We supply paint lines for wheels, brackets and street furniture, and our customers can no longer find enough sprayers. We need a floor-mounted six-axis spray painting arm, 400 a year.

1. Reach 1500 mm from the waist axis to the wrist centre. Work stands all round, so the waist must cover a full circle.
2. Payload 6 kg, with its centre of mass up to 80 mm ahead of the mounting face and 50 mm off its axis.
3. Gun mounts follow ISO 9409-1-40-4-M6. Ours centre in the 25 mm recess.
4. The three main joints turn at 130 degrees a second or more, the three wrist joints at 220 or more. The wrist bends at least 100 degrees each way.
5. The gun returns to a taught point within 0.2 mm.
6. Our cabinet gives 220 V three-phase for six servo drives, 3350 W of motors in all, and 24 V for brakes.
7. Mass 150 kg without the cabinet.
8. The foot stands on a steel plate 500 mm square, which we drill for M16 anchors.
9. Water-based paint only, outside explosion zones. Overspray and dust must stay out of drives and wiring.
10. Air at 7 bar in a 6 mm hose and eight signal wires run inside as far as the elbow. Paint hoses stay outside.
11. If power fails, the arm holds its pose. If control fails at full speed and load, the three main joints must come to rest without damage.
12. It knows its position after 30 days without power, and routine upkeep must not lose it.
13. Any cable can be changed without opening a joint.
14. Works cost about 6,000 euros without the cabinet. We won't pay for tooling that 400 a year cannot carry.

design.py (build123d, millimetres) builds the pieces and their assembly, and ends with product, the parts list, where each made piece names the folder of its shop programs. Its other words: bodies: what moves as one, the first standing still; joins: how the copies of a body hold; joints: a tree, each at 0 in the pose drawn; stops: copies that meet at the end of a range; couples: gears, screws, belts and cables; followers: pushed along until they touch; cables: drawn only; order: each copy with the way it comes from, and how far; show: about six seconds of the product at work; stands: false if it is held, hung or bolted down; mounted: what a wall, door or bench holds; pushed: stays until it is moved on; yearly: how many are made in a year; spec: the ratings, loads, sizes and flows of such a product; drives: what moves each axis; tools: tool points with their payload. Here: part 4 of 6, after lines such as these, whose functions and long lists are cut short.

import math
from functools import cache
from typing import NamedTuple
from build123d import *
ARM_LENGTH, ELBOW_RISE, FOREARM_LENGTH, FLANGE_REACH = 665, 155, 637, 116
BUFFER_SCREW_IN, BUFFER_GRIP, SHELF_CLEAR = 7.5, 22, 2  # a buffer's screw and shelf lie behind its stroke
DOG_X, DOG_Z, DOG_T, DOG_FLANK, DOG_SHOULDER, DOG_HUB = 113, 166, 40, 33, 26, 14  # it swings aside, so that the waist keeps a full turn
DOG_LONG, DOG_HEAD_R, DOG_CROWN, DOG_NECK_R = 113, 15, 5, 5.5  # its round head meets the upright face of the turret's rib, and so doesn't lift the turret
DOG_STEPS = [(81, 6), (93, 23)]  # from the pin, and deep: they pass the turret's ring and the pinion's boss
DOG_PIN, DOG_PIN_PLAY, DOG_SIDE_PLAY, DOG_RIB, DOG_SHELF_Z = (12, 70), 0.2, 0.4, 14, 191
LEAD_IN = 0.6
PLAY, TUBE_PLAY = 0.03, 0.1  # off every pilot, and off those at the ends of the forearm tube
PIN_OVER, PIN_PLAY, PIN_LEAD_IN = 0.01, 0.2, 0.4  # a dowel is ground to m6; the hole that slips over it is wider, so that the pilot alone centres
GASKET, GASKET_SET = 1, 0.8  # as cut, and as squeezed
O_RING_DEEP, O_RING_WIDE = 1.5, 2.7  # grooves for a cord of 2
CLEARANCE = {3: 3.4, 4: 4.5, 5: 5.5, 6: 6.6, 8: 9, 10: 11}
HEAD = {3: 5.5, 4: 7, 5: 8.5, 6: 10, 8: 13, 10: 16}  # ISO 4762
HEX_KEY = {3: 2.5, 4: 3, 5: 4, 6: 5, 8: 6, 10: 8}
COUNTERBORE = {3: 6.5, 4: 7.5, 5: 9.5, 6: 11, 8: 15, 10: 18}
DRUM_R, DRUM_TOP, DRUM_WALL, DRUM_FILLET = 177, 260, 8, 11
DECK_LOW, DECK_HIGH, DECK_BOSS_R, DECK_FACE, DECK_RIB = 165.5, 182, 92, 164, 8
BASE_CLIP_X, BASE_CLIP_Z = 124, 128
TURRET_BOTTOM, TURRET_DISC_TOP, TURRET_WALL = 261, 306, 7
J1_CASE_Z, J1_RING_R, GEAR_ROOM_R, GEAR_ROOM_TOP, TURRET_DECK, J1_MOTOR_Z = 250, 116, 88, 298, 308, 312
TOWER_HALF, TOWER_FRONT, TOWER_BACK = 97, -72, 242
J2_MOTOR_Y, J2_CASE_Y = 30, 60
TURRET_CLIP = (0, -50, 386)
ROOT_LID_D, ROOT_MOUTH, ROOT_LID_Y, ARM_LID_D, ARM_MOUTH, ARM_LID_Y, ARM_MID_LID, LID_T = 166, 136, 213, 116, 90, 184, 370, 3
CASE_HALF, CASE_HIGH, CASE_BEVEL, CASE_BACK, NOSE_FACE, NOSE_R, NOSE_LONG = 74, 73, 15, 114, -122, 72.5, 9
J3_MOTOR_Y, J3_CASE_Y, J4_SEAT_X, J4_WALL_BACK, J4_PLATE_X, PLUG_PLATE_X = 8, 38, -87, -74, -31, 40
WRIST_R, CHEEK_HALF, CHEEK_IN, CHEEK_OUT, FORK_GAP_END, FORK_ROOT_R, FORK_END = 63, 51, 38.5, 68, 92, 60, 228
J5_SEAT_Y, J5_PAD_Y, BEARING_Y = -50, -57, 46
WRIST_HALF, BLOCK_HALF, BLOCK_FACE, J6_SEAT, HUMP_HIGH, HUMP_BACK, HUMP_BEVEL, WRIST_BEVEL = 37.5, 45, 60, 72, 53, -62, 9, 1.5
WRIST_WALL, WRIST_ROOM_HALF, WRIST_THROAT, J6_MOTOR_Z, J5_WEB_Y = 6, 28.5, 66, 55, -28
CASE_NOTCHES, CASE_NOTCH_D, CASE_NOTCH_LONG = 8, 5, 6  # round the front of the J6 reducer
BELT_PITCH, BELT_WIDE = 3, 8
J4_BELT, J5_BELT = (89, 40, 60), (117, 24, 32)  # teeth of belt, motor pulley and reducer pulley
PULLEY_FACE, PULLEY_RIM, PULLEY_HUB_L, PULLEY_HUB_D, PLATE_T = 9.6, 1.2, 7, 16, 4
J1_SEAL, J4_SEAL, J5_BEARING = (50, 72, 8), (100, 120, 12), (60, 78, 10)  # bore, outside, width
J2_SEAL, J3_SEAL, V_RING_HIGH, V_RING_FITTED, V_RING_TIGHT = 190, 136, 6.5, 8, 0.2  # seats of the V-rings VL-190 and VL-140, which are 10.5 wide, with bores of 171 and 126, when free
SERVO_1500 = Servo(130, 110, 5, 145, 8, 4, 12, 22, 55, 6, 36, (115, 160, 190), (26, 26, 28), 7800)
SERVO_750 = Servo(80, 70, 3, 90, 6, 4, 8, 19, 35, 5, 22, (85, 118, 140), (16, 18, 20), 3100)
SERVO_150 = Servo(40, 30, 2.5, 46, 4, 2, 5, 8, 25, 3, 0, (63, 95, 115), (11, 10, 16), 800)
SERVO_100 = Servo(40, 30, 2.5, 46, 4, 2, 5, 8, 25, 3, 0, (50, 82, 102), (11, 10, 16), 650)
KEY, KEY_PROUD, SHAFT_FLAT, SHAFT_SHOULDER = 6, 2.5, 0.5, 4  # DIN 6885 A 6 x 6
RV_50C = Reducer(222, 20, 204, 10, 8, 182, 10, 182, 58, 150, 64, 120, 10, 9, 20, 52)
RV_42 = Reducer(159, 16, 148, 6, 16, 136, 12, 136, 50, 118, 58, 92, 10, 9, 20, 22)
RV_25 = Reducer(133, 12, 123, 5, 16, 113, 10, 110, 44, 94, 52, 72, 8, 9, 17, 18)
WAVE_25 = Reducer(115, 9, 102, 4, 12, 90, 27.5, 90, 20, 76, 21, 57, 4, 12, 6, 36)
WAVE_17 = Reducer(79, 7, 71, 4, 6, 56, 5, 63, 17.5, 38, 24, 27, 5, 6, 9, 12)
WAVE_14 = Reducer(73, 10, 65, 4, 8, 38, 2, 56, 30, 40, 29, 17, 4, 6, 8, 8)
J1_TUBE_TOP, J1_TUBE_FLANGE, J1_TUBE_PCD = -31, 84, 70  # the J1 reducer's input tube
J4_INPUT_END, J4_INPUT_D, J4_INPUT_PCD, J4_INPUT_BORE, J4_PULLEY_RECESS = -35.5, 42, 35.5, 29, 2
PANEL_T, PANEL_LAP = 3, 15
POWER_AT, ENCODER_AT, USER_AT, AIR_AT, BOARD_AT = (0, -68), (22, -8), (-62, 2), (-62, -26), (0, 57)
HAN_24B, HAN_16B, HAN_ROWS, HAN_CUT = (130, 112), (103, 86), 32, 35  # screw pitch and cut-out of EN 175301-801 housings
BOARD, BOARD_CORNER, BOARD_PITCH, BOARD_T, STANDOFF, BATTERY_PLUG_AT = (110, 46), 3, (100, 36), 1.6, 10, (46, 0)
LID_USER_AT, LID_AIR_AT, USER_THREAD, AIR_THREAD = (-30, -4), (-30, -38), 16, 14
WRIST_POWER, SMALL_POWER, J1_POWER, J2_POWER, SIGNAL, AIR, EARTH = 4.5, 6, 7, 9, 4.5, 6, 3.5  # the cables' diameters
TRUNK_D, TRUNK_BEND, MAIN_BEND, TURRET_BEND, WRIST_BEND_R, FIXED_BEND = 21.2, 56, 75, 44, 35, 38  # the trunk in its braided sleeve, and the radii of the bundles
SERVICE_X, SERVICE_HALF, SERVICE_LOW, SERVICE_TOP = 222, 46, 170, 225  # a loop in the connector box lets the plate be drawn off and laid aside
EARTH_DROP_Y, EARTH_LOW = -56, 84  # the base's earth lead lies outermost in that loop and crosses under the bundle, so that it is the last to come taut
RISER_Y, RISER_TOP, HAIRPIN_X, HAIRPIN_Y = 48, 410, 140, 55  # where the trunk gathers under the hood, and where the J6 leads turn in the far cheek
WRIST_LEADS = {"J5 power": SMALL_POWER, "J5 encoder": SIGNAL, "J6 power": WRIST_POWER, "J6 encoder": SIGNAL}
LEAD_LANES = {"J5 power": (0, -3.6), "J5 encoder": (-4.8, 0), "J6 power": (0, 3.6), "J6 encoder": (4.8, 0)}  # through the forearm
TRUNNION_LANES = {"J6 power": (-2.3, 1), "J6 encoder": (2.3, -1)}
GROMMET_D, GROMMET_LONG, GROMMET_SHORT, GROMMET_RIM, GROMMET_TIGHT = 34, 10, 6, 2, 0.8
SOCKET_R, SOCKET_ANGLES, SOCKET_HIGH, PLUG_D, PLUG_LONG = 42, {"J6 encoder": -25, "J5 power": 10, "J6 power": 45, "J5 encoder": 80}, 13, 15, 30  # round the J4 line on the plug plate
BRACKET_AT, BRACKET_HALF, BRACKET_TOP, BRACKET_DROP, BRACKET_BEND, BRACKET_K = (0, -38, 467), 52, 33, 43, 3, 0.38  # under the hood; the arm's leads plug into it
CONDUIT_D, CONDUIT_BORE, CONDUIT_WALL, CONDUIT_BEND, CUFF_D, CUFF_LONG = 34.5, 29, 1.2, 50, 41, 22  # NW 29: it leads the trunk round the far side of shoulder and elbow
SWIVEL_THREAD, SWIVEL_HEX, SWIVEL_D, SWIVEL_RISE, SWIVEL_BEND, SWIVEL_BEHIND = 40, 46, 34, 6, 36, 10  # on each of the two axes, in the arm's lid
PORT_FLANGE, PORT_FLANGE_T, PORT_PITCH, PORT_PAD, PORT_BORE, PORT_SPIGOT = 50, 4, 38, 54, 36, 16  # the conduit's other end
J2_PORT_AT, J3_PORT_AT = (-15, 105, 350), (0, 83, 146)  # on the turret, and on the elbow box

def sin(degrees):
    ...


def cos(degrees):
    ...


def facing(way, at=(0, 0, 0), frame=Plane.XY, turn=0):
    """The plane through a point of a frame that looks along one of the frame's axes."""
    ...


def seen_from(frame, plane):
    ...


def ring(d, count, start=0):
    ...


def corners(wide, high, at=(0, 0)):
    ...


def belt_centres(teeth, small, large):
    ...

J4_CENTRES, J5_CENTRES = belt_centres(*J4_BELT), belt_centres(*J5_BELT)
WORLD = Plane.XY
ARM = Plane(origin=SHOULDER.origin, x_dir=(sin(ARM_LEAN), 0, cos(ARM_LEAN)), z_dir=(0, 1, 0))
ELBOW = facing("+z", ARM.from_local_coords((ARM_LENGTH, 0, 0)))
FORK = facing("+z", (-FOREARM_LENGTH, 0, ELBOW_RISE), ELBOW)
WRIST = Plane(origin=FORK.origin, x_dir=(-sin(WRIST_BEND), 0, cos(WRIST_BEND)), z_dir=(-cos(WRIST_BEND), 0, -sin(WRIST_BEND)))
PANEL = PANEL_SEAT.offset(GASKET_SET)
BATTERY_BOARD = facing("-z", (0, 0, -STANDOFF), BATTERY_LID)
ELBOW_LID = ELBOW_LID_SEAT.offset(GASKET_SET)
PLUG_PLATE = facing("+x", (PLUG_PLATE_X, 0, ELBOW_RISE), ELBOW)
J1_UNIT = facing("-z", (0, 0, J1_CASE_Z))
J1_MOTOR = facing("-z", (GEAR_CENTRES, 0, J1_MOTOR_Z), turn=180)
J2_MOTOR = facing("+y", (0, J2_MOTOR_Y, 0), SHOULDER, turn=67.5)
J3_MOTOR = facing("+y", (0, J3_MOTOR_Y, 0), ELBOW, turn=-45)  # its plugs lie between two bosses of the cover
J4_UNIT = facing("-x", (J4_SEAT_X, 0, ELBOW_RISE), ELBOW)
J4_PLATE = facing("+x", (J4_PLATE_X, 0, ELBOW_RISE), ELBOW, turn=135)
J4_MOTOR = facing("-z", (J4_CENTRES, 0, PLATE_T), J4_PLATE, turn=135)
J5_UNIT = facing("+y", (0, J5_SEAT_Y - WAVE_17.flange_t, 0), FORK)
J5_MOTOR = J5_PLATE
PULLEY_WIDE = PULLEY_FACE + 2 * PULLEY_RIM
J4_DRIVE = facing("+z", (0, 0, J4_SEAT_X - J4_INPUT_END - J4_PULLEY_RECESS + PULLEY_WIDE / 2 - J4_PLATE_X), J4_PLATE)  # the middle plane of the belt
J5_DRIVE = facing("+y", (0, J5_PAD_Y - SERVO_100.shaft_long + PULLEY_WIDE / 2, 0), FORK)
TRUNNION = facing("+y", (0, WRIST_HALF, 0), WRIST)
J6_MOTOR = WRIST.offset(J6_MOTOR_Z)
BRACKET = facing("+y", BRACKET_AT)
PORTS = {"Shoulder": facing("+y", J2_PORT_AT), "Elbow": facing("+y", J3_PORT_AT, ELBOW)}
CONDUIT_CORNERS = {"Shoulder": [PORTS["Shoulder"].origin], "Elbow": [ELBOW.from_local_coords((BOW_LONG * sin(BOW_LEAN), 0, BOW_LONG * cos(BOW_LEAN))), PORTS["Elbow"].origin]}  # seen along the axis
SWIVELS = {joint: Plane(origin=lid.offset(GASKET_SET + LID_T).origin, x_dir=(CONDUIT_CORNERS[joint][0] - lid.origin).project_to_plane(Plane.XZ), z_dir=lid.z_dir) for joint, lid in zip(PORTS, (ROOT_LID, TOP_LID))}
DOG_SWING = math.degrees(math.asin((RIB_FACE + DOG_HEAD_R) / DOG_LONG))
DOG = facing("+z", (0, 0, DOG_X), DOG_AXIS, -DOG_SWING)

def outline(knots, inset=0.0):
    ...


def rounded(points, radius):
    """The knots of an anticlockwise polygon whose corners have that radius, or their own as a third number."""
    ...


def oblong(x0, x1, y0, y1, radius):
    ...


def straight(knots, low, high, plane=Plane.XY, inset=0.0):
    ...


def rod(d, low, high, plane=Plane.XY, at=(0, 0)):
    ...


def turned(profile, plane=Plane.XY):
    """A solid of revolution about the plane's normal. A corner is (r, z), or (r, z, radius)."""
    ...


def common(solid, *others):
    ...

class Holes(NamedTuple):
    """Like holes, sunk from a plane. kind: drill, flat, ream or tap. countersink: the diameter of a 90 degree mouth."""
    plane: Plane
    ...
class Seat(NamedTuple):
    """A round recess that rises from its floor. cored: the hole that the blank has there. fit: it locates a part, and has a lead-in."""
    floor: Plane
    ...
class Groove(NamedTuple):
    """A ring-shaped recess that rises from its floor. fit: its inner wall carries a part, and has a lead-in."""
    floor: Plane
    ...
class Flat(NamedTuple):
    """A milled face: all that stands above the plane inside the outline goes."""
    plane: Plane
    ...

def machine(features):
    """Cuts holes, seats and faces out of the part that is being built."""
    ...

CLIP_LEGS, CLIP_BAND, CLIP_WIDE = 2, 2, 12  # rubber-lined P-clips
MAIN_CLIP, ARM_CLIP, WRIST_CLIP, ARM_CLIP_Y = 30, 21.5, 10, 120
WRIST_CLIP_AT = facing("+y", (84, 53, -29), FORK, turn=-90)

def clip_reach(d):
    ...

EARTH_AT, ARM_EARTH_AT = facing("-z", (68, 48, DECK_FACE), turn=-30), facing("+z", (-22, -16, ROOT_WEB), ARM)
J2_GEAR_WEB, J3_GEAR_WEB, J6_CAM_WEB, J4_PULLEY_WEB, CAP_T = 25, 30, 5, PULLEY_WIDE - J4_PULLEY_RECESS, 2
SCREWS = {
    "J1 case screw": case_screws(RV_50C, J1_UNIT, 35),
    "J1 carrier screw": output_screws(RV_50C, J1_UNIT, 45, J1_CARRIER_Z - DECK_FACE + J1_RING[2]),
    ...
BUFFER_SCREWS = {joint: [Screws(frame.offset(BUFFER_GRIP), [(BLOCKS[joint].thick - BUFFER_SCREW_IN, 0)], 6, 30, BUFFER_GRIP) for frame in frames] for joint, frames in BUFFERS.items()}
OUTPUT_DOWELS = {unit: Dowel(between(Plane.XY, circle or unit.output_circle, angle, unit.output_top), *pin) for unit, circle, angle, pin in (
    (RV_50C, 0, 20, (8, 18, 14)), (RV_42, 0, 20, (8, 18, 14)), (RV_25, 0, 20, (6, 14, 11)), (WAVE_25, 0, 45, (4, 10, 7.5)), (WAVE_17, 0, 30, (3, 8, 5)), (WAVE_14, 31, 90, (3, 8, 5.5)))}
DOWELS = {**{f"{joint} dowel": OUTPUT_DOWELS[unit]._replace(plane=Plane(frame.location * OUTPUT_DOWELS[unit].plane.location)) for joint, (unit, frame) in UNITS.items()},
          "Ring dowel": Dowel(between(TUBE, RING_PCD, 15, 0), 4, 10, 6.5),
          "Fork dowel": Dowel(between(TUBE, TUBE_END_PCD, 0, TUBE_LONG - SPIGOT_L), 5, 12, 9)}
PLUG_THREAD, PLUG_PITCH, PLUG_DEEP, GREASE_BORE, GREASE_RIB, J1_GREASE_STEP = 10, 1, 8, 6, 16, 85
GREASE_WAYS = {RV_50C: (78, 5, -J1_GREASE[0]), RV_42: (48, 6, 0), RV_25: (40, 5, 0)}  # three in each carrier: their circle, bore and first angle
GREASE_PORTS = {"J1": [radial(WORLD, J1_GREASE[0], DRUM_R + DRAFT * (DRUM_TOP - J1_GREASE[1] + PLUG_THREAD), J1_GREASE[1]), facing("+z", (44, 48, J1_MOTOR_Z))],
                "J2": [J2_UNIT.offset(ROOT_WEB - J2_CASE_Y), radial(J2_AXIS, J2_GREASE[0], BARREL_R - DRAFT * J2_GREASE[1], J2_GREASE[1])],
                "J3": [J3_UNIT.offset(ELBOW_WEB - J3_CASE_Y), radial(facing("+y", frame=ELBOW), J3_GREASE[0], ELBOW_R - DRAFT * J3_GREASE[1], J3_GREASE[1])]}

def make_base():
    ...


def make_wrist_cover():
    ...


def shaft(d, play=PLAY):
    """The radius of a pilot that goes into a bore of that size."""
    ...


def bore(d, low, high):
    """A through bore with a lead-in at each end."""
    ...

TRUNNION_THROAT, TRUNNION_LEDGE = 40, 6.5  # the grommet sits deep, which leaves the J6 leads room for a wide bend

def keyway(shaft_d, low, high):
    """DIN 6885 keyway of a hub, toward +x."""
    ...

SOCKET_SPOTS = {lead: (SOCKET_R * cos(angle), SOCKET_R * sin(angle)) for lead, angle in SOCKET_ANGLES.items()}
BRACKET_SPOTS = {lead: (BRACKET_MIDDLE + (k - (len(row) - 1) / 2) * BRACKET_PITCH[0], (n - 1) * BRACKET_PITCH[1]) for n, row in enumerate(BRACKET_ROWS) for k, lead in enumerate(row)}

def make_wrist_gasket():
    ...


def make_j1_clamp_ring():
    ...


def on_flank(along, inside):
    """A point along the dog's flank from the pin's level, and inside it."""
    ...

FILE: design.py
def dog_knots(hollow=DOG_NECK_R):
    neck = DOG_LONG * cos(DOG_SWING) - math.sqrt((DOG_HEAD_R + hollow + 0.05) ** 2 - (DOG_FLANK + hollow - DOG_LONG * sin(DOG_SWING)) ** 2)
    side = [(*on_flank(DOG_SHOULDER, 6), 6), (*on_flank(neck, -hollow), -hollow), (0, DOG_LONG, DOG_HEAD_R), (DOG_HEAD_R - 3, DOG_LONG + DOG_CROWN - 3, 3)]
    return [(0, 0, DOG_HUB), *side, *((-x, y, r) for x, y, r in side[::-1])]


DOG_CUTS = {"pin hole": Holes(facing("-z"), [(0, 0)], DOG_PIN[0] + DOG_PIN_PLAY, DOG_T),
            **{f"step {k + 1}": Flat(facing("-z", (0, start, deep)), oblong(-DOG_FLANK, DOG_FLANK, -DOG_LONG, 0, 1), deep) for k, (start, deep) in enumerate(DOG_STEPS)}}


def make_stop_dog():
    with BuildPart() as dog:
        extrude(outline(dog_knots()), DOG_T, dir=(0, 0, 1))
        machine(DOG_CUTS.values())
    return dog.part


# ================================================================ bought units: the servos
RUNNING = 0.05  # between the turning and the standing part of a unit


def discs(steps, gap=0.0):
    """A stepped shaft from (d, low, high), or with a gap the room that it turns in."""
    return [rod(d + 2 * gap, low - gap, high + gap) for d, low, high in steps]


def rotor_steps(servo):
    stator, brake, encoder = servo.ends
    journal = servo.shaft + 3
    return [(journal, 8 - encoder, SHAFT_SHOULDER), (0.48 * servo.frame, 10 - stator, -servo.flange - 8),  # magnets
            (0.6 * servo.frame, -(stator + brake) / 2 - 2, -(stator + brake) / 2 + 2), (0.5 * servo.frame, 9 - encoder, 11 - encoder)]  # brake disc, code disc


def servo_section(servo, low, high):
    """A length of the square body, its corners fluted for the screws."""
    half, flute = servo.frame / 2, HEAD[servo.screw] / 2 + 0.6
    with BuildPart() as section:
        add(common(straight(oblong(-half, half, -half, half, 2), low, high), rod(1.2 * servo.frame, low, high)))
        add([straight([(servo.circle / 2, 0, flute), (servo.circle, 0, 1.5 * flute)], low, high, facing("+z", turn=a)) for a in range(45, 360, 90)], mode=Mode.SUBTRACT)
    return section.part


def plug_mouth(servo, kind):
    """Where a lead leaves its plug, toward the motor's face."""
    high, wide, long = servo.plug
    stator, brake, encoder = servo.ends
    return (servo.frame / 2 + high / 2, -wide / 2, long - brake + 8) if kind == "power" else (servo.frame / 2 + high / 2, wide / 2, long - encoder + 2)


def servo_plug(servo, kind):
    (high, wide, long), (x, y, z) = servo.plug, plug_mouth(servo, kind)
    return straight(oblong(x - high / 2 - 2, x + high / 2, y - wide / 2, y + wide / 2, 1), z - long, z)


def face_groove(bore_d, z):
    """For an O-ring of 2 mm cord in a face that looks up."""
    inner, outer = (bore_d / 2 + 1 + side * O_RING_WIDE / 2 for side in (-1, 1))
    return turned([(inner, z - O_RING_DEEP), (outer, z - O_RING_DEEP), (outer, z), (inner, z)])


MOTOR_RINGS = {SERVO_1500: 116, SERVO_750: 72, SERVO_100: 32}  # bores of the O-rings under the motors that stand in grease


@cache
def make_stator(servo):
    half, pilot = servo.frame / 2, shaft(servo.pilot)
    with BuildPart() as stator:
        add(straight(rounded(corners(servo.frame, servo.frame), half / 4), -servo.flange, 0))
        add(turned([(0, 0), (pilot, 0), (pilot, servo.pilot_high - 0.5), (pilot - 0.5, servo.pilot_high), (0, servo.pilot_high)]))
        add(servo_section(servo, -servo.ends[0], -servo.flange))
        add(discs(rotor_steps(servo), RUNNING), mode=Mode.SUBTRACT)
        machine([Holes(Plane.XY, ring(servo.circle, servo.holes, -45), CLEARANCE[servo.screw], servo.flange)])
        if servo in MOTOR_RINGS:
            add(face_groove(MOTOR_RINGS[servo], 0), mode=Mode.SUBTRACT)
    return stator.part


@cache
def make_brake(servo):
    with BuildPart() as brake:
        add([servo_section(servo, -servo.ends[1], -servo.ends[0]), servo_plug(servo, "power")])
        add(discs(rotor_steps(servo), RUNNING), mode=Mode.SUBTRACT)
    return brake.part


@cache
def make_encoder(servo):
    with BuildPart() as encoder:
        add([servo_section(servo, -servo.ends[2], -servo.ends[1]), servo_plug(servo, "encoder")])
        add(discs(rotor_steps(servo), RUNNING), mode=Mode.SUBTRACT)
    return encoder.part


def key_seat(servo):
    """The underside of the key, 3 from the shaft's end."""
    return Plane(origin=(servo.shaft / 2 + KEY_PROUD - KEY, 0, servo.shaft_long - 3 - servo.key_long / 2), x_dir=(0, 0, 1), z_dir=(1, 0, 0))


def shaft_flat(d, low, high):
    return Pos(d / 2 - SHAFT_FLAT, -d / 2, low) * Solid.make_box(d, d, high - low)


def shaft_thread(servo):
    return Holes(Plane.XY.offset(servo.shaft_long), [(0, 0)], servo.end_screw, 3 * servo.end_screw, "tap", False)


@cache
def make_key(servo):
    with BuildPart() as key:
        with BuildSketch():
            SlotOverall(servo.key_long, KEY)
        extrude(amount=KEY)
    return key.part


@cache
def make_rotor(servo):
    r = servo.shaft / 2 - 0.005
    with BuildPart() as rotor:
        add(discs(rotor_steps(servo)))
        add(turned([(0, 0), (r, 0), (r, servo.shaft_long - 0.5), (r - 0.5, servo.shaft_long), (0, servo.shaft_long)]))
        add(key_seat(servo).location * make_key(servo) if servo.key_long else shaft_flat(servo.shaft, SHAFT_SHOULDER, servo.shaft_long), mode=Mode.SUBTRACT)
        machine([shaft_thread(servo)])
    return rotor.part


# ================================================================ reducers: case, output and input
RV_UNITS = (RV_50C, RV_42, RV_25)
CARRIER_RINGS, CARRIER_RELIEFS = {RV_50C: 90, RV_42: 68, RV_25: 52, WAVE_17: 15}, {RV_42: 60, RV_25: 48}  # the O-rings lie inside the bolt circles
J6_CASE_RING, J6_SPIGOT_CORD = 48, 1  # under the J6 case, and round the tool flange's spigot
J2_SHAFT_END, J3_SHAFT_END = J2_MOTOR_Y + SERVO_1500.shaft_long - J2_CASE_Y, J3_MOTOR_Y + SERVO_750.shaft_long - J3_CASE_Y
J6_SHAFT_END = J6_MOTOR_Z + SERVO_100.shaft_long - J6_SEAT
J5_INPUT_END = J5_PAD_Y - SERVO_100.shaft_long - J5_UNIT.origin.Y
INPUT_STEPS = {
    RV_50C: [(J1_TUBE_FLANGE - PLAY, J1_TUBE_TOP, J1_TUBE_TOP + 12), (62, J1_TUBE_TOP, 20), (70, 8, 14)],
    RV_42: [(36, J2_SHAFT_END - SERVO_1500.shaft_long + SHAFT_SHOULDER + 2, J2_SHAFT_END + 3), (RV_42.bore - 1, J2_SHAFT_END, J2_SHAFT_END + J2_GEAR_WEB)],
    RV_25: [(32, J3_SHAFT_END - SERVO_750.shaft_long + SHAFT_SHOULDER + 2, J3_SHAFT_END + 3), (RV_25.bore - 1, J3_SHAFT_END, J3_SHAFT_END + J3_GEAR_WEB)],
    WAVE_25: [(J4_INPUT_D - PLAY, J4_INPUT_END, 10), (64, 4, 10)],
    WAVE_17: [(SERVO_100.shaft - 0.01, J5_INPUT_END, 4), (30, 4, 10)],
    WAVE_14: [(18, J6_SHAFT_END - SERVO_100.shaft_long + SHAFT_SHOULDER + 2, 4), (30, 4, J6_SHAFT_END + J6_CAM_WEB)],
}


def output_steps(unit):
    """The output with the collar of its main bearing."""
    return [(unit.output - PLAY, -unit.pilot_long if unit in RV_UNITS else 2, unit.output_top), (unit.output + 6, 2, min(unit.body_top, unit.output_top) - 5)]


def output_threads(unit):
    return Holes(Plane.XY.offset(unit.output_top), ring(unit.output_circle, unit.output_screws), unit.output_screw, unit.output_deep, "tap", False)


def case_ring(unit):
    """The bore of the O-ring on an RV case's pilot."""
    return round(unit.pilot - 2 * O_RING_DEEP)


def make_case(unit):
    pilot, body, long = shaft(unit.pilot), shaft(unit.body), unit.pilot_long
    low, high = (side * O_RING_WIDE / 2 - long / 2 for side in (-1, 1))
    groove = [(pilot, low), (case_ring(unit) / 2, low), (case_ring(unit) / 2, high), (pilot, high)] if unit in RV_UNITS else []
    with BuildPart() as case:
        add(turned([(0, -long), (pilot - 0.5, -long), (pilot, 0.5 - long), *groove, (pilot, 0), (unit.flange / 2, 0), (unit.flange / 2, unit.flange_t - 0.5), (unit.flange / 2 - 0.5, unit.flange_t),
                    (body, unit.flange_t), (body, unit.body_top - 0.8), (body - 0.8, unit.body_top), (0, unit.body_top)]))
        add(discs(output_steps(unit) + INPUT_STEPS[unit] + [(unit.output - PLAY, 2, unit.body_top)], RUNNING), mode=Mode.SUBTRACT)
        machine([Holes(Plane.XY.offset(unit.flange_t), ring(unit.circle, unit.screws, 180 / unit.screws), CLEARANCE[unit.screw], unit.flange_t)])
        if unit == WAVE_14:
            add(face_groove(J6_CASE_RING, O_RING_DEEP), mode=Mode.SUBTRACT)
            add([rod(CASE_NOTCH_D, unit.body_top - CASE_NOTCH_LONG, unit.body_top, at=at) for at in ring(unit.body + 1, CASE_NOTCHES, 180 / CASE_NOTCHES)], mode=Mode.SUBTRACT)
    return case.part


def make_output(unit):
    with BuildPart() as output:
        add(discs(output_steps(unit)))
        chamfer(output.edges().group_by(Axis.Z)[-1], 0.5)
        add([*discs(INPUT_STEPS[unit], RUNNING), rod(unit.bore, 0, unit.output_top)], mode=Mode.SUBTRACT)
        machine([output_threads(unit), OUTPUT_DOWELS[unit].pressed(Plane.XY)])
        if unit in GREASE_WAYS:
            circle, d, first = GREASE_WAYS[unit]
            machine([Holes(Plane.XY.offset(unit.output_top), ring(circle, 3, first), d, unit.output_top + unit.pilot_long)])
        if unit == WAVE_14:
            add(rod(unit.bore + O_RING_WIDE * J6_SPIGOT_CORD, unit.output_top - O_RING_DEEP * J6_SPIGOT_CORD / 2, unit.output_top), mode=Mode.SUBTRACT)
        if unit in CARRIER_RINGS:
            add(face_groove(CARRIER_RINGS[unit], unit.output_top), mode=Mode.SUBTRACT)
        if unit in CARRIER_RELIEFS:  # grease spreads here
            add(rod(CARRIER_RELIEFS[unit], unit.output_top - 2, unit.output_top), mode=Mode.SUBTRACT)
    return output.part


J1_INPUT_THREADS, J4_INPUT_THREADS = SCREWS["Centre gear screw"].tapped(J1_UNIT), SCREWS["J4 pulley screw"].tapped(J4_UNIT)


def make_hollow_input(unit, bore_d, threads):
    with BuildPart() as tube:
        add(discs(INPUT_STEPS[unit]))
        add(rod(bore_d, -50, 50), mode=Mode.SUBTRACT)
        machine([threads])
    return tube.part


def make_bored_input(unit, servo, shaft_end):
    """An input gear or wave generator that sits on the motor's shaft, keyed or on its flat, and is held by the end screw."""
    low = shaft_end - servo.shaft_long
    with BuildPart() as socket:
        add(rod(servo.shaft, low, shaft_end))
        add(keyway(servo.shaft, low, shaft_end) if servo.key_long else shaft_flat(servo.shaft + 0.04, low, shaft_end), mode=Mode.ADD if servo.key_long else Mode.SUBTRACT)
    with BuildPart() as gear:
        add(discs(INPUT_STEPS[unit]))
        add([socket.part, rod(CLEARANCE[servo.end_screw], low, unit.output_top)], mode=Mode.SUBTRACT)
    return gear.part


def make_j5_input():
    with BuildPart() as shaft_and_cam:
        add(discs(INPUT_STEPS[WAVE_17]))
        add(shaft_flat(SERVO_100.shaft, J5_INPUT_END, -WAVE_17.pilot_long), mode=Mode.SUBTRACT)
    return shaft_and_cam.part


# ================================================================ HTD 3M belts and pulleys: the reducer's pulley at the origin, the motor's on +x
BELT_BACK, BELT_LAND, BELT_TOOTH = 0.8, 0.38, [(-1.05, 0), (-0.6, 0.95), (0, 1.15), (0.6, 0.95), (1.05, 0)]
GROOVE_DEEP, GROOVE_WIDE, SET_SCREW, SET_SCREW_L = 1.3, 2.2, 4, 4
SET_SCREW_Z = PULLEY_WIDE / 2 + PULLEY_HUB_L / 2


def pitch_radius(teeth):
    return teeth * BELT_PITCH / math.tau


def belt_point(belt, s, out):
    """The point that lies s along the belt, clockwise from the top of the large pulley, and out from its pitch line."""
    centres, r1, r2 = belt_centres(*belt), pitch_radius(belt[2]), pitch_radius(belt[1])
    slant = math.asin((r1 - r2) / centres)
    run, wrap = centres * math.cos(slant), r2 * (math.pi - 2 * slant)
    if s < run:
        x, r, angle, on = 0, r1, math.pi / 2 - slant, s
    elif s < 2 * run + wrap:
        x, r, angle, on = centres, r2, math.pi / 2 - slant - min(s - run, wrap) / r2, max(s - run - wrap, 0)
    else:
        x, r, angle, on = 0, r1, slant - math.pi / 2 - (s - 2 * run - wrap) / r1, 0
    return x + (r + out) * math.cos(angle) + on * math.sin(angle), (r + out) * math.sin(angle) - on * math.cos(angle)


def make_belt(belt):
    teeth, small, large = belt
    inside = [belt_point(belt, (k + 0.5) * BELT_PITCH + u, -BELT_LAND - deep) for k in range(teeth) for u, deep in BELT_TOOTH]
    with BuildPart() as loop:
        with BuildSketch():
            add(outline([(0, 0, pitch_radius(large) + BELT_BACK), (belt_centres(*belt), 0, pitch_radius(small) + BELT_BACK)]))
            Polygon(*reversed(inside), align=None, mode=Mode.SUBTRACT)
        extrude(amount=BELT_WIDE / 2, both=True)
    return loop.part


def pulley_wheel(belt, teeth, centre):
    """The toothed, flanged wheel, its grooves in step with the belt."""
    tip = pitch_radius(teeth) - BELT_LAND - 0.02
    x, y = min((belt_point(belt, (k + 0.5) * BELT_PITCH, 0) for k in range(belt[0])), key=lambda p: -p[0] if centre else p[0])
    with BuildPart() as wheel:
        with BuildSketch():
            Circle(tip)
            with PolarLocations(tip, teeth, math.degrees(math.atan2(y, x - centre))):
                SlotOverall(2 * GROOVE_DEEP, GROOVE_WIDE, mode=Mode.SUBTRACT)
        extrude(amount=PULLEY_FACE / 2, both=True)
        add([rod(2 * tip + 4, *sorted((side * PULLEY_FACE / 2, side * PULLEY_WIDE / 2))) for side in (1, -1)])
    return wheel.part


SET_SCREW_THREAD = Holes(facing("+x", (PULLEY_HUB_D / 2, 0, SET_SCREW_Z)), [(0, 0)], SET_SCREW, PULLEY_HUB_D / 2 - 3, "tap")
SET_SCREW_SEAT = facing("+x", (SERVO_100.shaft / 2 - SHAFT_FLAT + SET_SCREW_L, 0, SET_SCREW_Z))


def make_hub_pulley(belt, teeth, centre):
    with BuildPart() as pulley:
        add([pulley_wheel(belt, teeth, centre), rod(PULLEY_HUB_D, PULLEY_WIDE / 2, PULLEY_WIDE / 2 + PULLEY_HUB_L)])
        add(rod(SERVO_100.shaft, -PULLEY_WIDE, 2 * PULLEY_WIDE), mode=Mode.SUBTRACT)
        machine([SET_SCREW_THREAD])
    return pulley.part


def make_ring_pulley():
    """It has a cone in place of its rear flange, so that the belt slides on as the motor goes in."""
    tip = pitch_radius(J4_BELT[2]) - BELT_LAND
    with BuildPart() as pulley:
        add(pulley_wheel(J4_BELT, J4_BELT[2], 0))
        add(turned([(tip - GROOVE_DEEP, PULLEY_FACE / 2), (tip + 3, PULLEY_FACE / 2), (tip + 3, PULLEY_WIDE / 2), (tip - GROOVE_DEEP - PULLEY_RIM, PULLEY_WIDE / 2)]), mode=Mode.SUBTRACT)
        add(rod(J4_INPUT_BORE, -PULLEY_WIDE, PULLEY_WIDE), mode=Mode.SUBTRACT)
        machine([SCREWS["J4 pulley screw"].clear(J4_DRIVE), Seat(facing("-z", (0, 0, J4_PULLEY_RECESS - PULLEY_WIDE / 2)), J4_INPUT_D, J4_PULLEY_RECESS, fit=True)])
    return pulley.part


# ================================================================ bearing, seals and stops
def make_bearing_ring(inner):
    (d, outside, wide), gap = J5_BEARING, 0 if inner else RUNNING
    middle = (d + outside) / 4
    race = [(middle + z_r + gap, z) for z_r, z in ((-1.5, 0), (-1.5, 3 - gap), (2, 3 - gap), (2, wide - 3 + gap), (-1.5, wide - 3 + gap), (-1.5, wide))]
    r, way = (d / 2, 1) if inner else (outside / 2, -1)
    with BuildPart() as race_ring:
        add(turned([*race, (r + way * 0.3, wide), (r, wide - 0.3), (r, 0.3), (r + way * 0.3, 0)]))
    return race_ring.part


def make_lip_seal(d, outside, wide):
    """DIN 3760 A; the open side, toward the grease, looks up."""
    room = (outside - d) / 2
    shell = [(0.93, 0), (1, 0.1), (1, 0.9), (0.93, 1), (0.76, 1), (0.72, 0.95), (0.72, 0.28)]
    lip = [(0.3, 0.28), (0.25, 0.42), (0.36, 0.6), (0.36, 0.88), (0.3, 0.95), (0.23, 0.95), (0, 0.72), (0.2, 0.28), (0.22, 0)]
    with BuildPart() as seal:
        add(turned([(d / 2 + a * room, b * wide) for a, b in shell] + [(d / 2 + a * wide, b * wide) for a, b in lip]))
    return seal.part


@cache
def make_o_ring(bore_d, cord=2):
    with BuildPart() as o_ring:
        Torus((bore_d + cord) / 2, cord / 2)
    return o_ring.part


def make_v_ring(d):
    """Type L, as fitted: its back lies on z = 0."""
    section = [(-V_RING_TIGHT, 0), (5, 0), (5, 3.4), (2, 5), (V_RING_HIGH, V_RING_FITTED - 0.7), (V_RING_HIGH - 0.3, V_RING_FITTED + V_RING_TIGHT), (-V_RING_TIGHT, 6)]
    with BuildPart() as seal:
        add(turned([(d / 2 + r, z) for r, z in section]))
    return seal.part


def make_grommet(lanes, long=GROMMET_LONG):
    """It is slit, laid round the leads and pushed into its bore up to the rim, which lies under z = 0."""
    r = (GROMMET_D + GROMMET_TIGHT) / 2
    with BuildPart() as grommet:
        add(turned([(0, -GROMMET_RIM), (r + GROMMET_RIM, -GROMMET_RIM), (r + GROMMET_RIM, 0), (r, 0), (r, long - 1), (r - 1, long), (0, long)]))
        machine([Holes(Plane.XY.offset(long), [at], WRIST_LEADS[lead], long + GROMMET_RIM) for lead, at in lanes.items()])
    return grommet.part


@cache
def make_buffer(block):
    top, spot = Plane.XY.offset(block.high), [(block.thick - BUFFER_SCREW_IN, 0)]
    with BuildPart() as buffer:
        add(straight(oblong(0, block.thick, -block.wide / 2, block.wide / 2, 2), 0, block.high))
        machine([Holes(top, spot, CLEARANCE[6], block.high), Holes(top, spot, COUNTERBORE[6], block.high - BUFFER_GRIP, "flat")])
    return buffer.part


def make_pin(d, long):
    r, end = (d + PIN_OVER) / 2, d / 10
    with BuildPart() as pin:
        add(turned([(0, 0), (r - end, 0), (r, end), (r, long - end), (r - end, long), (0, long)]))
    return pin.part


def dowel(name):
    pin = DOWELS[name]
    return pin.plane.offset(-pin.deep).location * make_pin(pin.d, pin.long)

# ================================================================ conduits: each stands still with its housing, and the arm turns about its swivel
SWIVEL_TOP, CUFF_FLOOR = SWIVEL_RISE + SWIVEL_BEND, 3
SWIVEL_STEPS = [(SWIVEL_D, -SWIVEL_BEHIND, SWIVEL_RISE), (SWIVEL_D + 3, 0.5, 2.5)]


def cuff(floor):
    """The socket in which a conduit's end is sealed and clipped."""
    return turned([(CONDUIT_BORE / 2, -CUFF_FLOOR), (CUFF_D / 2, -CUFF_FLOOR), (CUFF_D / 2, CUFF_LONG), *bore(CONDUIT_D, 0, CUFF_LONG)[:1:-1], (CONDUIT_D / 2, 0), (CONDUIT_BORE / 2, 0)], floor)


def conduit_corners(joint):
    return [(x, y, SWIVEL_TOP) for x, y, _ in map(SWIVELS[joint].to_local_coords, CONDUIT_CORNERS[joint])]


def make_conduit(joint):
    with BuildPart() as conduit:
        with BuildLine():
            FilletPolyline((SWIVEL_BEND + CUFF_FLOOR, 0, SWIVEL_TOP), *conduit_corners(joint), seen_from(SWIVELS[joint], PORTS[joint].offset(PORT_FLANGE_T)).origin, radius=CONDUIT_BEND)
        with BuildSketch(facing("+x", (SWIVEL_BEND + CUFF_FLOOR, 0, SWIVEL_TOP))):
            Circle(CONDUIT_D / 2)
            Circle(CONDUIT_D / 2 - CONDUIT_WALL, mode=Mode.SUBTRACT)
        sweep()
    return conduit.part


def flared_bore(low, high):
    return turned([(0, low), (CONDUIT_BORE / 2 + 1.5, low), (CONDUIT_BORE / 2, low + 4), (CONDUIT_BORE / 2, high), (0, high)])


def make_conduit_flange():
    """Its spigot lines the hole in the casting."""
    with BuildPart() as flange:
        add([straight(rounded(corners(PORT_FLANGE, PORT_FLANGE), 6), 0, PORT_FLANGE_T), cuff(Plane.XY.offset(PORT_FLANGE_T)), rod(PORT_BORE - 1, -PORT_SPIGOT, 0)])
        chamfer(flange.edges().group_by(Axis.Z)[0], LEAD_IN)
        add(flared_bore(-PORT_SPIGOT, PORT_FLANGE_T), mode=Mode.SUBTRACT)
        machine([SCREWS["Elbow port screw"].clear(PORTS["Elbow"])])
    return flange.part


def make_swivel_socket():
    with BuildPart() as socket:
        add([hexagon(SWIVEL_HEX, 0, NUT_T), rod(SWIVEL_THREAD, 1 - SWIVEL_BEHIND, 0)])
        add(discs(SWIVEL_STEPS, RUNNING), mode=Mode.SUBTRACT)
    return socket.part


def make_swivel_elbow():
    with BuildPart() as elbow:
        add(discs(SWIVEL_STEPS))
        add(flared_bore(-SWIVEL_BEHIND, SWIVEL_RISE), mode=Mode.SUBTRACT)
        revolve(elbow.faces().sort_by(Axis.Z)[-1], Axis((SWIVEL_BEND, 0, SWIVEL_RISE), (0, 1, 0)), 90)
        add(cuff(facing("+x", (SWIVEL_BEND + CUFF_FLOOR, 0, SWIVEL_TOP))))
    return elbow.part


def make_trunk_grommet():
    """It is slit, and grips the trunk in the swivel's elbow, so that all twist lies inside the arm."""
    r = (CONDUIT_BORE + GROMMET_TIGHT) / 2
    with BuildPart() as grommet:
        add(turned([(r, 0), (r, GROMMET_SHORT - 1), (r - 1, GROMMET_SHORT), *bore(TRUNK_D, 0, GROMMET_SHORT)[::-1]]))
    return grommet.part


# ================================================================ screws and fittings
def hexagon(flats, low, high):
    return Solid.extrude(Face(Wire.make_polygon([(x, y, low) for x, y in ring(flats / cos(30), 6)])), (0, 0, high - low))


BUTTON = {4: (7.6, 2.2, 2.5), 5: (9.5, 2.75, 3), 6: (10.5, 3.3, 4)}  # ISO 7380: head, its height, key


@cache
def make_screw(standard, size, length):
    r, tip = size / 2, min(0.12 * size, 0.6)
    if standard == "ISO10642":
        head, cone = 1.12 * size, 0.62 * size
        with BuildPart() as screw:
            add(turned([(0, -length), (r - tip, -length), (r, tip - length), (r, -cone), (head, 0), (0, 0)]))
            add(hexagon(BUTTON[size][2], -0.4 * size, 0), mode=Mode.SUBTRACT)
        return screw.part
    if standard == "ISO4762":
        head, high, key = HEAD[size] / 2, size, HEX_KEY[size]
        crown = [(head, 0.9 * high), (0.9 * head, high)]
    else:
        head, high, key = BUTTON[size][0] / 2, *BUTTON[size][1:]
        crown = [(head, 0.15 * high), (0.9 * head, 0.4 * high), (0.42 * head, high)]
    with BuildPart() as screw:
        add(turned([(0, -length), (r - tip, -length), (r, tip - length), (r, 0), (head, 0), *crown, (0, high)]))
        add(hexagon(key, 0.45 * high, high), mode=Mode.SUBTRACT)
    return screw.part


def screws(name):
    pattern = SCREWS[name]
    return [place * make_screw(pattern.standard, pattern.size, pattern.length) for place in pattern.places()]


def buffer_screws(joint):
    return [screw.places()[0] * make_screw(screw.standard, screw.size, screw.length) for screw in BUFFER_SCREWS[joint]]


def make_set_screw(size, length):
    r, tip = size / 2, min(0.12 * size, 0.6)
    with BuildPart() as screw:
        add(turned([(0, -length), (r - tip, -length), (r, tip - length), (r, 0), (0, 0)]))
        add(hexagon(size / 2, -0.4 * size, 0), mode=Mode.SUBTRACT)
    return screw.part


def make_connector_nut():
    """ISO 10511 M4."""
    with BuildPart() as nut:
        add([hexagon(7, 0, 3.2), turned([(0, 3.2), (3.3, 3.2), (3.3, 4.4), (2.8, 5), (0, 5)])])
        add(rod(4, 0, 5), mode=Mode.SUBTRACT)
    return nut.part


@cache
def make_screw_plug(d, long, key):
    """DIN 906: it seals in its thread, and ends flush."""
    with BuildPart() as plug:
        add(turned([(0, -long), (d / 2 - 0.7, -long), (d / 2, 0.7 - long), (d / 2, 0), (0, 0)]))
        add(hexagon(key, -long / 2, 0), mode=Mode.SUBTRACT)
    return plug.part


def clip_centre(d):
    return d / 2 + CLIP_BAND


@cache
def make_clip(d):
    """A P-clip: its eye runs along y, its legs lie on z = 0."""
    eye = Plane.XZ.shift_origin((0, 0, clip_centre(d)))
    with BuildPart() as clip:
        add(rod(d + 2 * CLIP_BAND, -CLIP_WIDE / 2, CLIP_WIDE / 2, eye))
        add(straight(oblong(0.5, clip_reach(d) + 6, -CLIP_WIDE / 2 + 0.5, CLIP_WIDE / 2 - 0.5, 2), 0, CLIP_LEGS))
        add([rod(d, -CLIP_WIDE, CLIP_WIDE, eye), rod(CLEARANCE[5], 0, CLIP_LEGS, at=(clip_reach(d), 0))], mode=Mode.SUBTRACT)
    return clip.part


HAN_FLANGE, HAN_HIGH, HAN_BEHIND = 4, 28, 12


def make_han_connector(size, rows):
    """A bulkhead housing with its flange seal and an insert of four rows of contacts; the flange lies on z = 0."""
    pitch, cut = size
    with BuildPart() as connector:
        add(straight(oblong(-pitch / 2 - 5, pitch / 2 + 5, -21.5, 21.5, 4), 0, HAN_FLANGE))
        add(straight(oblong(-pitch / 2 + 5, pitch / 2 - 5, -21.5, 21.5, 5), HAN_FLANGE, HAN_HIGH))
        add(straight(oblong(-cut / 2 + 1, cut / 2 - 1, -17, 17, 2), -HAN_BEHIND, 0))
        add([rod(8, -26, 26, Plane.XZ, (side * cut / 4, 16)) for side in (1, -1)])  # pins for the hood's levers
        add(straight(oblong(-pitch / 2 + 8, pitch / 2 - 8, -18, 18, 3), HAN_HIGH - 8, HAN_HIGH), mode=Mode.SUBTRACT)
        contacts = [((k - (count - 1) / 2) * 6.7, (row - 1.5) * 6.7) for row, count in enumerate(rows) for k in range(count)]
        machine([Holes(Plane.XY.offset(HAN_FLANGE), corners(pitch, HAN_ROWS), CLEARANCE[4], HAN_FLANGE), Holes(Plane.XY.offset(HAN_HIGH - 8), contacts, 2.6, 10)])
    return connector.part


FITTING_BEHIND, NUT_T = 12, 4


def make_air_fitting():
    with BuildPart() as fitting:
        add([hexagon(17, 0, 5), rod(12, 5, 14), rod(AIR_THREAD, -FITTING_BEHIND, 0)])
        add(rod(6, -FITTING_BEHIND, 14), mode=Mode.SUBTRACT)
    return fitting.part


def make_lock_nut(thread, flats=0):
    with BuildPart() as nut:
        add(hexagon(flats or thread + 3, 0, NUT_T))
        add(rod(thread, 0, NUT_T), mode=Mode.SUBTRACT)
    return nut.part


M12_ENGAGED, M12_INSERT = 7, 8.4


def make_lead_socket(poles, key_angle):
    """An M12 panel socket; each coding has its key in another place."""
    with BuildPart() as socket:
        add([hexagon(19, 0, 4), rod(14, 4, SOCKET_HIGH), rod(USER_THREAD, -FITTING_BEHIND, 0)])
        machine([Groove(Plane.XY.offset(SOCKET_HIGH - M12_ENGAGED), M12_INSERT, 12, M12_ENGAGED), Holes(Plane.XY.offset(SOCKET_HIGH), ring(5, poles), 1, 6),
                 Holes(Plane.XY.offset(SOCKET_HIGH), ring(M12_INSERT, 1, key_angle), 1.6, 6)])
    return socket.part


def make_lead_plug():
    """A straight M12 plug, slim enough for the J4 sleeve; its shoulder lies on z = 0."""
    with BuildPart() as plug:
        add(turned([(M12_INSERT / 2 + 0.2, 0), (M12_INSERT / 2 + 0.2, 1 - M12_ENGAGED), (6, 1 - M12_ENGAGED), (6, 0), (PLUG_D / 2, 0), (PLUG_D / 2, PLUG_LONG - 10), (5, PLUG_LONG), (0, PLUG_LONG), (0, 0)]))
    return plug.part


STANDOFF_THREAD = Holes(Plane.XY.offset(STANDOFF), [(0, 0)], 3, STANDOFF, "tap")


def make_standoff():
    with BuildPart() as standoff:
        add(hexagon(5.5, 0, STANDOFF))
        machine([STANDOFF_THREAD])
    return standoff.part


LUG_LONG = 18


@cache
def make_earth_lug():
    with BuildPart() as lug:
        add(straight([(0, 0, 5), (LUG_LONG - 6, 0, 2)], 0, 1))
        add(rod(5, LUG_LONG - 9, LUG_LONG, facing("+x", (0, 0, 2.6))))
        add(rod(5.3, 0, 1), mode=Mode.SUBTRACT)
    return lug.part


# ================================================================ harness: a way is a row of corners (body, point)
def way(body, frame, *points):
    return [(body, frame.from_local_coords(point)) for point in points]


def bent(corners_of_way, *radii):
    """Parts each corner into corners of 30 degrees at most, whose bends join into an arc of its radius."""
    found = corners_of_way[:1]
    for (_, before), (body, corner), (_, after), r in zip(corners_of_way, corners_of_way[1:], corners_of_way[2:], radii):
        heading, leaving = (corner - before).normalized(), (after - corner).normalized()
        turn, inward = heading.get_angle(leaving), (leaving - heading * heading.dot(leaving)).normalized()
        count = math.ceil(turn / 30 - 0.01)
        step, centre = turn / count, corner - heading * (r * sin(turn / 2) / cos(turn / 2)) + inward * r
        found += [(body, centre + (heading * sin((k + 0.5) * step) - inward * cos((k + 0.5) * step)) * (r / cos(step / 2))) for k in range(count)]
    return found + corners_of_way[-1:]


def lane(corners_of_way, u, v, side=Vector(1, 0, 0)):
    """The way of one cable in a bundle: it starts u to the side of the bundle's middle and v square to that, and doesn't twist."""
    points = [point for _, point in corners_of_way]
    headings = [(b - a).normalized() for a, b in zip(points, points[1:])]
    side = (side - headings[0] * side.dot(headings[0])).normalized()
    offset, moved = side * u + headings[0].cross(side) * v, []
    for (body, point), before, after in zip(corners_of_way, headings[:1] + headings, headings + headings[-1:]):
        slide = offset.dot(after) / (1 + before.dot(after))
        moved.append((body, point + offset - before * slide))
        offset -= (before + after) * slide
    return moved


def from_plug(body, servo, frame, kind, free):
    """A lead's end in its motor plug, and its first corner, free further on."""
    x, y, z = plug_mouth(servo, kind)
    return way(body, frame, (x, y, z), (x, y, z + free))


def cable(d, finish, corners_of_way):
    """Rounds each corner as widely as its legs allow, and lists the ends and middles of the bends."""
    bodies, points = zip(*corners_of_way)
    legs = [b - a for a, b in zip(points, points[1:])]
    turns = [0] + [a.get_angle(b) for a, b in zip(legs, legs[1:])] + [0]
    tans = [sin(turn / 2) / cos(turn / 2) for turn in turns]
    room = [leg.length / max(a + b, 1e-6) for leg, a, b in zip(legs, tans, tans[1:])]
    through = [(bodies[0], points[0], legs[0].normalized())]
    for k in range(1, len(legs)):
        r = min(room[k - 1], room[k], 4.5 * d if turns[k] > 40 else 110)
        before, after = legs[k - 1].normalized(), legs[k].normalized()
        bend = [(points[k] - before * (r * tans[k]), before), (points[k] + after * (r * tans[k]), after)]
        if turns[k] > 40:
            bend.insert(1, (points[k] + (after - before).normalized() * (r / cos(turns[k] / 2) - r), (before + after).normalized()))
        through += [(bodies[k], point, heading) for point, heading in bend]
    through.append((bodies[-1], points[-1], legs[-1].normalized()))
    kept = through[:1] + [b for a, b in zip(through, through[1:-1]) if (b[1] - a[1]).length > 3 and (b[1] - points[-1]).length > 3] + through[-1:]
    return {"d": d, "finish": finish, "through": [[body, xyz(point), xyz(heading)] for body, point, heading in kept]}


def xyz(vector):
    return [round(value, 3) for value in Vector(vector)]


TURRET_LANES = {"trunk": (-4, 0), "J1 power": (8.7, -5.5), "J1 encoder": (5.1, -10.1), "J2 power": (9, 2.6), "J2 encoder": (0.7, -11.1), "base earth": (6, 9.5)}
TRUNK_LANES = {"J3 power": (0.7, 2.4), "J3 encoder": (6.2, 0.1), "J4 power": (-5.5, -0.5), "J4 encoder": (4, 7.3), "J5 power": (5.5, -5.2), "J5 encoder": (1.1, -8.2),
               "J6 power": (-5.1, 5.6), "J6 encoder": (0.4, -3.4), "user": (-0.5, 8.3), "air": (-4, -6.4), "earth": (6.8, 4.2)}
TRUNK_LEADS = {"J3 power": J1_POWER, "J3 encoder": SIGNAL, "J4 power": SMALL_POWER, "J4 encoder": SIGNAL, "J5 power": SMALL_POWER, "J5 encoder": SIGNAL, "J6 power": SMALL_POWER, "J6 encoder": SIGNAL,
               "user": SIGNAL, "air": AIR}
JACKETS = {"power": "orange rubber", "encoder": "black rubber", "user": "black rubber", "air": "blue plastic", "earth": "yellow rubber"}


def from_panel(across, high, free):
    return way("base", PANEL, (across, high, PANEL_T - HAN_BEHIND), (across, high, PANEL_T - HAN_BEHIND - free))


def through_waist(lead):
    """From the connector plate round the service loop to the base clip, and up the J1 sleeve to the turret clip."""
    low, high = BASE_CLIP_Z - clip_centre(MAIN_CLIP), TURRET_CLIP[2] + clip_centre(MAIN_CLIP)
    loop = [(SERVICE_X, y, z) for y, z in ((SERVICE_HALF, SERVICE_LOW), (SERVICE_HALF, SERVICE_TOP), (-SERVICE_HALF, SERVICE_TOP), (-SERVICE_HALF, low))]
    main = bent(way("base", WORLD, *loop, (BASE_CLIP_X + 32, 0, low), (0, 0, low)) + way("turret", WORLD, (0, 0, high), (0, TURRET_WALL + 7 - TOWER_HALF, high)), *[FIXED_BEND] * 4, MAIN_BEND, TURRET_BEND)
    own = lane(main, *TURRET_LANES[lead]) if lead in TURRET_LANES else lane(lane(main, *TURRET_LANES["trunk"]), *TRUNK_LANES[lead])
    up, across, _ = own[0][1] - main[0][1]
    spread = lambda at, free: (at[0] + 2 * across, at[1] + up, free - up)
    return from_panel(*{"encoder": spread(ENCODER_AT, 60), "user": (*USER_AT, 30), "air": (*AIR_AT, 34)}.get(lead.split()[-1], spread(POWER_AT, 72))) + own


def through_arm(lead):
    """Down the turret and through the shoulder's conduit, up the arm, and through the elbow's conduit."""
    middle, (x, _, z) = ARM_CLIP_Y + clip_centre(ARM_CLIP), J2_PORT_AT
    conduit = lambda body, joint: way(body, SWIVELS[joint], *conduit_corners(joint)[::-1], (0, 0, SWIVEL_TOP))
    root, top = (lid + GASKET_SET + LID_T - TRUNK_BEND for lid in (ROOT_LID_Y, ARM_LID_Y))
    trunk = bent(way("turret", WORLD, (x, RISER_Y, RISER_TOP), (x, RISER_Y, z)) + conduit("turret", "Shoulder")
                 + way("upper arm", ARM, (0, 0, root + 2), (100, 0, root), (ARM_MID_LID - 40, 0, middle), (ARM_LENGTH, 0, top))
                 + conduit("elbow", "Elbow")[::-1] + way("elbow", PORTS["Elbow"], (0, 0, -PORT_SPIGOT - 6)), FIXED_BEND, CONDUIT_BEND, SWIVEL_BEND, *[TRUNK_BEND] * 4, SWIVEL_BEND, *[CONDUIT_BEND] * 2)
    return lane(trunk, *TRUNK_LANES[lead])


def through_forearm(lead, x):
    plug_end = PANEL_T + SOCKET_HIGH + PLUG_LONG
    return way("elbow", PLUG_PLATE, (*SOCKET_SPOTS[lead], plug_end), (*SOCKET_SPOTS[lead], plug_end + 20), (*LEAD_LANES[lead], plug_end + 20)) + way("forearm", FORK, (x, *LEAD_LANES[lead]))


def through_wrist(lead, apart, beside_motor):
    """To the clip in the far cheek, round a hairpin that takes the twist of J5 and lets the J6 drive be drawn out, and through the trunnion."""
    (x, y, z), (u, v), r = FORK.to_local_coords(WRIST_CLIP_AT.offset(clip_centre(WRIST_CLIP)).origin), TRUNNION_LANES[lead], WRIST_BEND_R
    cheek = lambda *points: way("forearm", FORK, *[(along, out + apart, up) for along, out, up in points])
    hairpin = cheek((x + 15, y, z), (HAIRPIN_X + r, HAIRPIN_Y + 2, -r - 7), (HAIRPIN_X + r, HAIRPIN_Y - 8, r + 10))
    trunnion = way("wrist", WRIST, (u, CHEEK_OUT + 22, v), (u, beside_motor[1], v), beside_motor)
    return through_forearm(lead, 200) + cheek((162 + apart, 0, 17), (162 + apart, HAIRPIN_Y + 2, 16), (x - 23, y, 2), (x - 23, y, z)) + bent(hairpin + trunnion, r, r, r, 14)


def harness():
    """The cables are gripped on both sides of every joint, and twist between the grips: over 400 at J1 and J4, and over 300 at J2, J3 and J5, where no screened one is bent under 7.5 diameters.
    Where they move together, they lie in a braided sleeve."""
    socket_end, plug_end = PANEL_T - FITTING_BEHIND, PANEL_T + SOCKET_HIGH + PLUG_LONG
    in_turret = lambda *points: way("turret", WORLD, *points)
    in_elbow = lambda *points: way("elbow", ELBOW, *[(x, y, ELBOW_RISE + z) for x, y, z in points])
    on_bracket_line = lambda lead, *along: way("turret", BRACKET, *[(*BRACKET_SPOTS[lead], z) for z in along])
    to_plug = lambda *plug: from_plug(*plug)[::-1]
    to_lid = lambda at: way("elbow", ELBOW_LID, (*at, socket_end - 25), (*at, socket_end))
    to_socket = lambda lead, free: way("elbow", PLUG_PLATE, (*SOCKET_SPOTS[lead], socket_end - free), (*SOCKET_SPOTS[lead], socket_end))
    jacket = lambda lead: JACKETS[lead.split()[-1]]
    turret_ends = {
        "J1 power": in_turret((10, -83, 347)) + to_plug("turret", SERVO_750, J1_MOTOR, "power", 55),
        "J1 encoder": in_turret((0, -80, 340), (22, -20, 335)) + to_plug("turret", SERVO_750, J1_MOTOR, "encoder", 95),
        "J2 power": in_turret((-70, -80, 398), (-90, -30, 420)) + to_plug("turret", SERVO_1500, J2_MOTOR, "power", 55),
        "J2 encoder": in_turret((-60, -80, 390), (-100, -10, 408)) + to_plug("turret", SERVO_1500, J2_MOTOR, "encoder", 90),
    }
    elbow_ends = {
        "J3 power": in_elbow((5, 0, -35)) + to_plug("elbow", SERVO_750, J3_MOTOR, "power", 42),
        "J3 encoder": in_elbow((15, 5, -40)) + to_plug("elbow", SERVO_750, J3_MOTOR, "encoder", 70),
        "J4 power": in_elbow((-5, 20, 40)) + to_plug("elbow", SERVO_150, J4_MOTOR, "power", 45),
        "J4 encoder": in_elbow((-8, 20, 28)) + to_plug("elbow", SERVO_150, J4_MOTOR, "encoder", 66),
        "J5 power": to_socket("J5 power", 28),
        "J5 encoder": to_socket("J5 encoder", 28),
        "J6 power": to_socket("J6 power", 28),
        "J6 encoder": to_socket("J6 encoder", 28),
        "user": in_elbow((0, -30, -22)) + to_lid(LID_USER_AT),
        "air": in_elbow((-10, -30, -38)) + to_lid(LID_AIR_AT),
    }
    wrist_leads = {
        "J5 power": through_forearm("J5 power", 201) + way("forearm", FORK, (190, -21, -5)) + to_plug("forearm", SERVO_100, J5_MOTOR, "power", 22),
        "J5 encoder": through_forearm("J5 encoder", 200) + way("forearm", FORK, (182, -2, 8)) + to_plug("forearm", SERVO_100, J5_MOTOR, "encoder", 24),
        "J6 power": through_wrist("J6 power", 2.3, (20, 24, 45)) + way("wrist", WRIST, (44, -13, 37)) + to_plug("wrist", SERVO_100, J6_MOTOR, "power", 6),
        "J6 encoder": through_wrist("J6 encoder", -2.3, (25, 24, 23)) + way("wrist", WRIST, (46, 6, 11)) + to_plug("wrist", SERVO_100, J6_MOTOR, "encoder", 16),
    }
    round_loop = [corner for corner in through_waist("base earth") if corner[1].X > DRUM_R and corner[1].Z > BASE_CLIP_Z]
    to_root = [corner for corner in through_arm("earth") if corner[0] != "elbow" and ARM.to_local_coords(corner[1]).X < TRUNK_BEND]
    return [
        *[cable(d, jacket(lead), through_waist(lead) + end) for (lead, end), d in zip(turret_ends.items(), (J1_POWER, SIGNAL, J2_POWER, SIGNAL))],
        *[cable(d, jacket(lead), through_waist(lead) + on_bracket_line(lead, socket_end - 30, socket_end)) for lead, d in TRUNK_LEADS.items()],
        *[cable(d, jacket(lead), on_bracket_line(lead, plug_end - PLUG_LONG * (lead == "air"), RISER_Y - BRACKET_AT[1]) + through_arm(lead) + elbow_ends[lead]) for lead, d in TRUNK_LEADS.items()],
        *[cable(d, jacket(lead), wrist_leads[lead]) for lead, d in WRIST_LEADS.items()],
        cable(3, "red rubber", way("base", BATTERY_BOARD, (*BATTERY_PLUG_AT, BOARD_T), (*BATTERY_PLUG_AT, 40), (-80, 0, 40), (-80, 36, 40)) + from_panel(ENCODER_AT[0] - 36, ENCODER_AT[1] + 8, 24)[::-1]),
        cable(4, JACKETS["earth"], from_panel(POWER_AT[0] + 47, POWER_AT[1], 66) + round_loop + way("base", WORLD, (SERVICE_X, EARTH_DROP_Y, EARTH_LOW), (140, 42, EARTH_LOW))
              + way("base", EARTH_AT, (LUG_LONG + 24, 0, 2.6), (LUG_LONG, 0, 2.6))),
        cable(EARTH, JACKETS["earth"], through_waist("earth") + in_turret((28, -76, 403), (28, 40, 430)) + to_root + way("upper arm", ARM, (90, 0, 165), (80, 44, 168), (20, 30, 168))
              + way("upper arm", ARM_EARTH_AT, (LUG_LONG + 16, 0, 2.6), (LUG_LONG, 0, 2.6))),
    ]


# ================================================================ places of the small parts
def ring_place(frame, z):
    return frame.offset(z).location


def on_plate(frame, at, z):
    return frame.location * Pos(*at, z)


def grease_plugs(joint):
    return [port.offset(-0.5).location * make_screw_plug(PLUG_THREAD, PLUG_DEEP, 5) for port in GREASE_PORTS[joint]]


def on_bracket(piece, z, *kinds):
    return [on_plate(BRACKET, at, z) * Rot(0, 0, 30) * piece for lead, at in BRACKET_SPOTS.items() if lead.split()[-1] in kinds]


def v_ring(groove):
    return ARM.location * groove.floor.location * make_v_ring(groove.inner)


def lead_plugs(kind, piece, z):
    return [on_plate(PLUG_PLATE, at, z) * piece for lead, at in SOCKET_SPOTS.items() if kind in lead]


J4_SMALL, J5_SMALL = J4_DRIVE.location * Pos(J4_CENTRES, 0), J5_DRIVE.location * Pos(J5_CENTRES, 0)
J4_ROTOR = facing("-z", (J4_CENTRES, 0, PLATE_T), J4_PLATE)  # its flat faces the set screw
J1_SEAL_AT = facing("-z", (0, 0, J1_MOTOR_Z - 0.5))
J4_SEAL_AT = facing("+x", (NOSE_FACE + 0.5, 0, ELBOW_RISE), ELBOW)
ACCESS_AT, TRUNNION_GROMMET = facing("-x", (FORK_GAP_END, 0, 0), FORK), facing("-z", (0, 0, TRUNNION_LEDGE), TRUNNION)
RING_SUNK = O_RING_DEEP - 1  # an O-ring's middle lies this far under its face

if __name__ == "__main__":
    wrist_cover, wrist_gasket = make_wrist_cover(), make_wrist_gasket()
    set_screw, connector_nut, standoff, grommet, lead_plug = make_set_screw(SET_SCREW, SET_SCREW_L), make_connector_nut(), make_standoff(), make_grommet(LEAD_LANES), make_lead_plug()
    user_socket, air_fitting, user_nut, air_nut = make_lead_socket(8, 110), make_air_fitting(), make_lock_nut(USER_THREAD), make_lock_nut(AIR_THREAD)
    power_socket, encoder_socket = make_lead_socket(6, 30), make_lead_socket(8, 200)
    conduit_flange, swivel_socket, swivel_elbow, swivel_nut, trunk_grommet = make_conduit_flange(), make_swivel_socket(), make_swivel_elbow(), make_lock_nut(SWIVEL_THREAD, SWIVEL_HEX), make_trunk_grommet()
    assembly = Compound(children=[
        Location() * make_base(),  # Base-1
        J1_UNIT.location * make_output(RV_50C),  # J1 reducer output-1
        ring_place(J1_UNIT, RV_50C.output_top - RING_SUNK) * make_o_ring(CARRIER_RINGS[RV_50C]),  # J1 carrier O-ring-1
        dowel("J1 dowel"),  # J1 dowel-1
        J1_UNIT.offset(J1_CASE_Z - DECK_FACE).location * make_j1_clamp_ring(),  # J1 clamp ring-1
        *grease_plugs("J1"),  # J1 grease plug
        DOG.location * make_stop_dog(),  # Stop dog-1
